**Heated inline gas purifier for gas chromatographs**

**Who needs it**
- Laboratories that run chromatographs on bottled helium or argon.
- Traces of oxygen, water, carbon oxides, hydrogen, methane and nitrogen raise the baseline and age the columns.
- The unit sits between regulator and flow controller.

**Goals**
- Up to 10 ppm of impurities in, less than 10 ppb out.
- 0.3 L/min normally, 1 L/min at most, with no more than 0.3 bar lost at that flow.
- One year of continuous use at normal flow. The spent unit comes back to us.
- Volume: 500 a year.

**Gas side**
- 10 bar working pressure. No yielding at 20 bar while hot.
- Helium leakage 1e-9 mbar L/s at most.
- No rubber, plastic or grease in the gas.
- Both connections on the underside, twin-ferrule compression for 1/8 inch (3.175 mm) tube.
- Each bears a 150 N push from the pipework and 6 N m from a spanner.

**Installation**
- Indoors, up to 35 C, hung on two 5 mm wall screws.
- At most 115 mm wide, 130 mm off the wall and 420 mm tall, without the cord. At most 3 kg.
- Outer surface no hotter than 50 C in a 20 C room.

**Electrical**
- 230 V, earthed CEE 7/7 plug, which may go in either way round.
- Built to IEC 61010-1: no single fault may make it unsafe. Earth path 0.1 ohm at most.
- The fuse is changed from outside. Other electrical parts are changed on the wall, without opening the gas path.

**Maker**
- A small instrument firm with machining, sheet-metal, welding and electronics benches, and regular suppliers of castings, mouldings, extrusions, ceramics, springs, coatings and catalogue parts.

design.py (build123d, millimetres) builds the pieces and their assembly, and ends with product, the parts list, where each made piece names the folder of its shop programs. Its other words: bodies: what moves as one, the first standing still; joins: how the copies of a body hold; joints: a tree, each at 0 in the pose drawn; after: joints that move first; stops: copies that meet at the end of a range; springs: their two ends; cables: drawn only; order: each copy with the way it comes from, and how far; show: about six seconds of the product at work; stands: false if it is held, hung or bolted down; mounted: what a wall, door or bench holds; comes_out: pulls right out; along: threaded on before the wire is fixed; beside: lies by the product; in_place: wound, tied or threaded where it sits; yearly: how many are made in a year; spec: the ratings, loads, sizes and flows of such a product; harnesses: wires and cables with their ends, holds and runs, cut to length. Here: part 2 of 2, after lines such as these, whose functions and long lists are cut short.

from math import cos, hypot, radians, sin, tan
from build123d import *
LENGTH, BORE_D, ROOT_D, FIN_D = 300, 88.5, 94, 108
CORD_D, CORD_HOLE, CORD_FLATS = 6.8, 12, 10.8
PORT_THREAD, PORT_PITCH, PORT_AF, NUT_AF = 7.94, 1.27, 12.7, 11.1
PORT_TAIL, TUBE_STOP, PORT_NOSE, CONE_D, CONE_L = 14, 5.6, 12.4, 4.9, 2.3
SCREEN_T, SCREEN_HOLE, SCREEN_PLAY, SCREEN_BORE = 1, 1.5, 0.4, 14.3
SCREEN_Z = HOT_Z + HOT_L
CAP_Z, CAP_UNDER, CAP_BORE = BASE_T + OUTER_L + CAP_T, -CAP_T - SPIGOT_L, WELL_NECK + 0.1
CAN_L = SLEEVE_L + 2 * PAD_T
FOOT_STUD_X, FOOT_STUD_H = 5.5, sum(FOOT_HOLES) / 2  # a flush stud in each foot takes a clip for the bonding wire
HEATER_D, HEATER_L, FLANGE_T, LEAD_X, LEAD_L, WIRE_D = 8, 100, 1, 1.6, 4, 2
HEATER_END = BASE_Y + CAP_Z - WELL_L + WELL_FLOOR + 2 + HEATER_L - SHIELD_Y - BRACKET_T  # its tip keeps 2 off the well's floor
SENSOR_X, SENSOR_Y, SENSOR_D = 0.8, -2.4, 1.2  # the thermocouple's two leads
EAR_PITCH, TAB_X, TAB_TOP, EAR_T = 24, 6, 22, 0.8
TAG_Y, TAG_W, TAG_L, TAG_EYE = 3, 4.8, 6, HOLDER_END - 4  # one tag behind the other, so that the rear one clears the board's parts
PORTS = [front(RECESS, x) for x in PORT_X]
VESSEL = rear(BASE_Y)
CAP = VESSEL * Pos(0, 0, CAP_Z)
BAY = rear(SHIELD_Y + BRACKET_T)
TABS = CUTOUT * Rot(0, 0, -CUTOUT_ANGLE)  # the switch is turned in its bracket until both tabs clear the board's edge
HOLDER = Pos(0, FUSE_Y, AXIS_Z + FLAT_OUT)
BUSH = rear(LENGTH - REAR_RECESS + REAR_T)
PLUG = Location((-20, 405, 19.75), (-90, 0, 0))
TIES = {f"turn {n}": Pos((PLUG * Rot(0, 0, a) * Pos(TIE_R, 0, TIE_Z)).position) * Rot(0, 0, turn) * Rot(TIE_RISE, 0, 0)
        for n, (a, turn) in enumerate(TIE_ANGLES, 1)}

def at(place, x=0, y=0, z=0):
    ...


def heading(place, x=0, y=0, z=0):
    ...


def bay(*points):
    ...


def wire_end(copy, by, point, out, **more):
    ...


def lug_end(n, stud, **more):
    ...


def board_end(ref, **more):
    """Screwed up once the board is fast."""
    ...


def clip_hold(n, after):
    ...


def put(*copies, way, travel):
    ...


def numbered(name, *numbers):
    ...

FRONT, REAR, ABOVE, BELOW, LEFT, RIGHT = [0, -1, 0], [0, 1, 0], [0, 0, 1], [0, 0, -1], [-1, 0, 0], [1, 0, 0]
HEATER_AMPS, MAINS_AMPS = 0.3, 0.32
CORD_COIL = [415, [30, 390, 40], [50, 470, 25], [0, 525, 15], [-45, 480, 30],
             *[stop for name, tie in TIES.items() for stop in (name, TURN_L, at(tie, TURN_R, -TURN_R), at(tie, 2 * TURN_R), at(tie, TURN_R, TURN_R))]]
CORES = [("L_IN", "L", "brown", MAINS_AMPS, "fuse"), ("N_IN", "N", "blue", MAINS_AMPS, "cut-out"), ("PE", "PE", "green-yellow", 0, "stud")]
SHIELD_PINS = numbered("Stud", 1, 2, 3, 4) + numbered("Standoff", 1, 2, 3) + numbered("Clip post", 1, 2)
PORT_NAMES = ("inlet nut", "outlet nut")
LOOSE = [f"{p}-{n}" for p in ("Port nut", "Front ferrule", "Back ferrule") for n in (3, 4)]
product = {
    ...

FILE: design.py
    "bodies": {
        "frame": ["Housing-1"],
        **{name: [f"{p}-{n}" for p in ("Port nut", "Front ferrule", "Back ferrule", "Shipping plug")] for n, name in enumerate(PORT_NAMES, 1)},
        "fuse cap": ["Fuse cap-1", "Fuse-1"],
    },
    "joins": [
        *[["Base-1", p, "weld"] for p in ("Filter-1", "Inner tube-1", "Outer tube-1", "Inlet tube-1", "Outlet tube-1")],  # TIG under argon, no filler
        *[["Hot cap-1", p, "weld"] for p in ("Outer tube-1", "Heater well-1")],
        *[["Insulation can-1", p, "weld"] for p in ("Vessel support-1", "Heat shield-1")],  # TIG all round, dust-tight
        ["Port body-1", "Inlet tube-1", "weld"],  # in a jig that sets both ports and their hexagons from the base
        ["Port body-2", "Outlet tube-1", "weld"],
        *[[f"{p} ferrule-{n}", f"Shipping plug-{n}", "crimp"] for p in ("Front", "Back") for n in (1, 2)],  # swaged on by the nut's first tightening
        *[[stud, "Heat shield-1", "press"] for stud in (*SHIELD_PINS, "Stud-6", *numbered("Clinch nut", 3, 4))],
        *[[nut, "Vessel support-1", "press"] for nut in ("Stud-5", *numbered("Clinch nut", 1, 2))],
        ["Fuse-1", "Fuse cap-1", "press"],  # a spring clip in the cap grips it, and it pulls out by hand
        ["Cord bush-1", "Rear plate-1", "snap"],
        *[[label, "Housing-1", "glue"] for label in ("Rating label-1", "Fuse label-1")],
    ],
    "joints": [
        *[{"name": name, "type": "screw", "on": "frame", "moves": name, "at": at(port), "axis": FRONT, "pitch": PORT_PITCH,
           "range": [0, 1800], "comes_out": True} for name, port in zip(PORT_NAMES, PORTS)],
        {"name": "fuse cap", "type": "screw", "on": "frame", "moves": "fuse cap", "at": at(HOLDER), "axis": ABOVE, "pitch": 1,
         "range": [0, 2160], "comes_out": True},
    ],
    "stops": [
        *[{"joint": name, "at": 0, "between": [f"Front ferrule-{n}", f"Port body-{n}"]} for n, name in enumerate(PORT_NAMES, 1)],
        {"joint": "fuse cap", "at": 0, "between": ["Fuse cap-1", "Fuse holder-1"]},
    ],
    "springs": [{"copy": "Bed spring-1", "from": ["frame", at(VESSEL, z=SCREEN_Z + SCREEN_T)], "to": ["frame", at(CAP, z=CAP_UNDER)]}],
    "harnesses": [
        # The fuse lies in one pole and the cut-out in the other, as the plug goes in either way round.
        # The cores curl round the bush, so that the rear plate lifts off; the earth core is the last to come taut.
        {"name": "Mains cord", "after": "Earth lug-1",
         "ends": {"plug": wire_end("Mains plug-1", "mould", at(PLUG, z=62), REAR),
                  "jacket": {"by": "strip", "at": at(BUSH, z=-12.6), "along": FRONT},
                  "fuse": wire_end("Fuse holder tags-1", "flag 4.8", at(HOLDER, TAG_W / 2, TAG_Y, TAG_EYE), RIGHT, after="Earth nut-3"),
                  "cut-out": wire_end("Cut-out tabs-1", "spade 6.3", at(TABS, -TAB_X, 0, TAB_TOP), REAR, after="Earth nut-3"),
                  "stud": lug_end(1, "Earth stud-1")},
         "holds": {"bush": {"by": "Cord bush-1", "at": at(BUSH, z=-1.6), "along": FRONT, "after": "Cord bush-1"},
                   "fork": {"at": at(BAY, -20, 6, 48), "along": ABOVE},
                   **{name: {"by": "tape", "on": "Mains plug-1", "at": at(tie), "along": heading(tie, y=-1), "after": "Mains plug-1"} for name, tie in TIES.items()}},
         "runs": [["jacket", 11, "bush", *CORD_COIL, "plug"],
                  {"via": ["jacket", 70, *bay((4, -7, 39), (1, -17, 44), (-13, -16, 48), (-20, -5, 48)), "fork"], "cover": "sleeve"},
                  ["fork", 25, "fuse"], ["fork", 28, "cut-out"],
                  {"via": ["jacket", 125, *bay((0, 0, 37), (14, 0, 37), (12, 4, 51), (10, 22, 51), (28, 16, 51), (25, -10, 49), (13.5, -22, 36), (13.5, -37.6, 36)), "stud"], "dressed": True}],
         "cables": [{"kind": "3x0.75 mains cord", "d": CORD_D, "from": "plug", "to": "jacket", "amps": MAINS_AMPS}],  # ready-made; the bush grips its jacket
         "wires": [[net, f"jacket.{pin}", f"{to}.1", f"0.75 mm2 {colour}", amps] for net, pin, colour, amps, to in CORES]},
        {"name": "Fuse link", "after": "Fuse holder tags-1",  # hooked through the front tag's eye and soldered at the bench
         "ends": {"fuse": wire_end("Fuse holder tags-1", "solder", at(HOLDER, -TAG_W / 2, -TAG_Y, TAG_EYE), LEFT), "J1": board_end("J1")},
         "runs": [["fuse", 38, *bay((12, 24, 39), (22, 27, 38), (20, 31, 34)), "J1"]],
         "wires": [["L", "fuse.1", "J1.1", "0.75 mm2 silicone 600 V brown", MAINS_AMPS]]},
        {"name": "Cut-out link", "after": "Nut-4",
         "ends": {"cut-out": wire_end("Cut-out tabs-1", "spade 6.3", at(TABS, TAB_X, 0, TAB_TOP), REAR), "J1": board_end("J1")},
         "runs": [["cut-out", 45, *bay((-10, 32, 40), (-4, 36, 31)), "J1"]],
         "wires": [["N", "cut-out.1", "J1.4", "0.75 mm2 silicone 600 V blue", MAINS_AMPS]]},
        # The heater's two pairs part at its end, each in a glass-silicone sleeve; clips keep them off the board's pins and edges
        {"name": "Heater leads", "after": "Nut-2",
         "ends": {"heater": wire_end("Heater-1", "lead", at(BAY, z=HEATER_END + LEAD_L), REAR, row=RIGHT, pitch=2 * LEAD_X), "J1": board_end("J1")},
         "holds": {"clip": clip_hold(3, "Clip screw-1")},
         "runs": [{"via": ["heater", 26, "clip", 33, *bay((14, 31, 24)), "J1"], "cover": "white sleeve"}],
         "wires": [[net, f"heater.{n}", f"J1.{n + 1}", "0.5 mm2 PTFE 600 V white", HEATER_AMPS] for n, net in enumerate(("HEAT_L", "HEAT_N"), 1)]},
        {"name": "Thermocouple", "after": "Nut-2",  # type K wire all the way, clamped bare, so that the cold junction lies at the amplifier
         "ends": {"heater": wire_end("Heater-1", "lead", at(BAY, 0, SENSOR_Y, HEATER_END + LEAD_L), REAR, row=LEFT, pitch=2 * SENSOR_X),
                  "J2": board_end("J2", by="screw")},
         "holds": {"clip": clip_hold(4, "Clip screw-2")},
         "runs": [{"via": ["heater", 24, "clip"], "cover": "green sleeve"}, ["clip", 28, *bay((21, -31, 23)), "J2"]],
         "wires": [["TC_N", "heater.1", "J2.1", "0.35 mm2 PTFE white"], ["TC_P", "heater.2", "J2.2", "0.35 mm2 PTFE green"]]},
        {"name": "Vessel bond", "after": "@can",  # clipped to both feet, straight through the air gap, before the core slides in
         "ends": {"vessel": lug_end(3, "Earth screw-1"), "stud": lug_end(2, "Earth stud-1", after="Earth lug-2")},
         "holds": {"front": clip_hold(1, "Nut-5"), "rear": clip_hold(2, "Nut-6")},
         "runs": [["vessel", 95, at(VESSEL, -26, 8, -2), at(VESSEL, -31, -6, 2), at(VESSEL, -21, -30, 14), "front", CAN_L + 2 * FOOT_STUD_H, "rear", 48, "stud"]],
         "wires": [["PE", "stud.1", "vessel.1", "1.5 mm2 silicone green-yellow"]]},
    ],
    "order": [
        *[{"group": f"plug {n}", "steps": [
            {"put": [f"Shipping plug-{n}"]},
            *[put(f"{p}-{n}", way=REAR, travel=15) for p in ("Port nut", "Back ferrule", "Front ferrule")],
        ]} for n in (1, 2)],
        {"group": "shield", "steps": [{"put": ["Heat shield-1"]}, put(*SHIELD_PINS, way=FRONT, travel=30)]},
        {"group": "can", "steps": [
            {"put": ["Vessel support-1"]},
            put("Insulation can-1", way=REAR, travel=10),
            put("Insulation sleeve-1", way=REAR, travel=130),
            put("Insulation pad-1", way=REAR, travel=25),
            put("Insulation pad-2", way=REAR, travel=15),
            put("@shield", way=REAR, travel=10),
            put(*numbered("Clinch nut", 1, 2, 3, 4), way=ABOVE, travel=5),
            put(*numbered("Stud", 5, 6), way=BELOW, travel=10),
            put("Cut-out cap-1", "Cut-out body-1", "Cut-out tabs-1", way=REAR, travel=15),
            put(*numbered("Nut", 3, 4), way=REAR, travel=15),
        ]},
        {"group": "core", "steps": [
            {"put": ["Base-1"]},
            put("Filter-1", way=REAR, travel=10),
            put("Inner tube-1", way=REAR, travel=10),
            put("Outer tube-1", way=REAR, travel=140),
            put("Outlet tube-1", way=FRONT, travel=10),
            put("Inlet frit-1", way=FRONT, travel=10),
            put("Inlet tube-1", way=FRONT, travel=10),
            put(*numbered("Port body", 1, 2), way=FRONT, travel=10),
            put("Cool getter-1", way=REAR, travel=135),
            put("Diverter-1", way=REAR, travel=110),
            put("Heater well-1", way=REAR, travel=75),  # a mandrel holds it at its height while the hot bed is poured round it
            {"put": ["Hot getter-1"], "in_place": "poured"},
            put("Screen-1", way=REAR, travel=35),
            put("Bed spring-1", way=REAR, travel=35),
            put("Hot cap-1", way=REAR, travel=15),
            put("Port carrier-1", way=FRONT, travel=25),
            put("Front plate-1", way=FRONT, travel=20),
            put(*numbered("Port disc", 1, 2), way=FRONT, travel=15),
            put(*numbered("Jam nut", 1, 2), way=FRONT, travel=15),
            # Leak test; activation under vacuum, the vessel in a tube furnace at 600 C and the plate outside it; argon; and the ports are shut for good
            put("@plug 1", way=FRONT, travel=15),
            put("@plug 2", way=FRONT, travel=15),
            put("Base anchor-1", way=BELOW, travel=25),
            put("Earth lug-3", way=FRONT, travel=15),
            put(*numbered("Lock washer", 4, 5, 6), way=FRONT, travel=15),
            put("Earth screw-1", *numbered("Anchor screw", 1, 2), way=FRONT, travel=20),
            put("@can", way=REAR, travel=135),
            *[{"put": pair, "path": [[0, 0, 8], [30, 0, 0]]} for pair in (numbered("Wire clip", 1, 2), numbered("Nut", 5, 6))],
        ]},
        {"put": ["Housing-1"]},
        put("@core", way=FRONT, travel=275),
        put(*numbered("Plate screw", 1, 2, 3), way=FRONT, travel=20),
        put(*numbered("Anchor foot screw", 1, 2), *numbered("Foot screw", 1, 2, 3, 4), way=BELOW, travel=15),  # the can is steered by its standoffs, from the open rear
        put("Heater-1", way=REAR, travel=155),
        put(*numbered("Nut", 1, 2), way=REAR, travel=60),
        put(*numbered("Wire clip", 3, 4), way=REAR, travel=50),
        put(*numbered("Clip screw", 1, 2), way=REAR, travel=50),
        put("Holder washer-1", way=ABOVE, travel=10),
        {"group": "holder", "steps": [{"put": ["Fuse holder-1", "Fuse holder tags-1"]}]},
        put("@holder", way=ABOVE, travel=35),  # its link goes ahead, through washer, hole and nut
        {"put": ["Holder nut-1"], "path": [[0, 0, -24], [0, 30, 0]]},
        {"group": "fuse", "steps": [{"put": ["Fuse cap-1"]}, put("Fuse-1", way=BELOW, travel=10)]},
        put("@fuse", way=ABOVE, travel=30),
        put("Control board-1", way=REAR, travel=40),
        put(*numbered("Board screw", 1, 2, 3), way=REAR, travel=40),
        put("Earth stud-1", way=BELOW, travel=25),
        *[{"put": [copy], "path": [[0, 0, 18], [0, 25, 0]]} for copy in (
            "Lock washer-1", "Earth nut-1", "Earth lug-1", "Lock washer-2", "Earth nut-2", "Earth lug-2", "Lock washer-3", "Earth nut-3")],
        put("Rear plate-1", way=REAR, travel=10),  # it was slipped over the cord's terminals before they went on
        put("Cord bush-1", way=REAR, travel=15),  # closed round the jacket and snapped in
        put(*numbered("Lock washer", 7, 8, 9), way=REAR, travel=10),  # their teeth earth the plate through its anodising
        put(*numbered("Rear plate screw", 1, 2, 3), way=REAR, travel=15),
        put("Mounting strip-1", way=BELOW, travel=10),
        put(*numbered("Strip screw", 1, 2), way=BELOW, travel=10),
        put("Wall foot-1", way=BELOW, travel=10),
        put(*numbered("Wall foot screw", 1, 2, 3, 4), way=BELOW, travel=10),
        put("Rating label-1", "Fuse label-1", way=ABOVE, travel=20),
        put("Mains plug-1", "Plug contacts-1", way=ABOVE, travel=50),
        put(*LOOSE, way=ABOVE, travel=20),
    ],
    "show": [
        {"move": {"inlet nut": 1800}, "seconds": 1.5},
        {"move": {"outlet nut": 1800}, "seconds": 1.5},
        {"move": {"inlet nut": 0, "outlet nut": 0}, "seconds": 1.5},
        {"light": True, "seconds": 1.5},
    ],
    "stands": False,
    "mounted": ["Mounting strip-1"],
    "beside": LOOSE,
    "spec": {
        "volts": 230, "watts": 70, "bar": 10, "range_c": [20, 480], "meets": ["He", "Ar"],
        "hot": {"Heater-1": 500}, "size": [FIN_D, None, None], "grams": 2700,
        "wetted": ["Port body-1", "Port body-2", "Inlet tube-1", "Outlet tube-1", "Base-1", "Outer tube-1", "Inner tube-1",
                   "Hot cap-1", "Heater well-1", "Bed spring-1", "Screen-1", "Diverter-1", "Filter-1", "Inlet frit-1", "Hot getter-1", "Cool getter-1"],
        "mates": [[f"Port body-{n}", "compression 1/8", at(port, z=PORT_NOSE), FRONT] for n, port in enumerate(PORTS, 1)],
        "flows": [{"of": "argon", "bar": 10, "in": at(PORTS[0], z=3), "out": at(PORTS[1], z=3), "bore": 1.5}],
        "loads": [{"in": "Outer tube-1", "bar": 10}, {"on": "Port body-2", "newtons": 150, "way": REAR}, {"joint": "inlet nut", "newton_metres": 6}],
    },
}
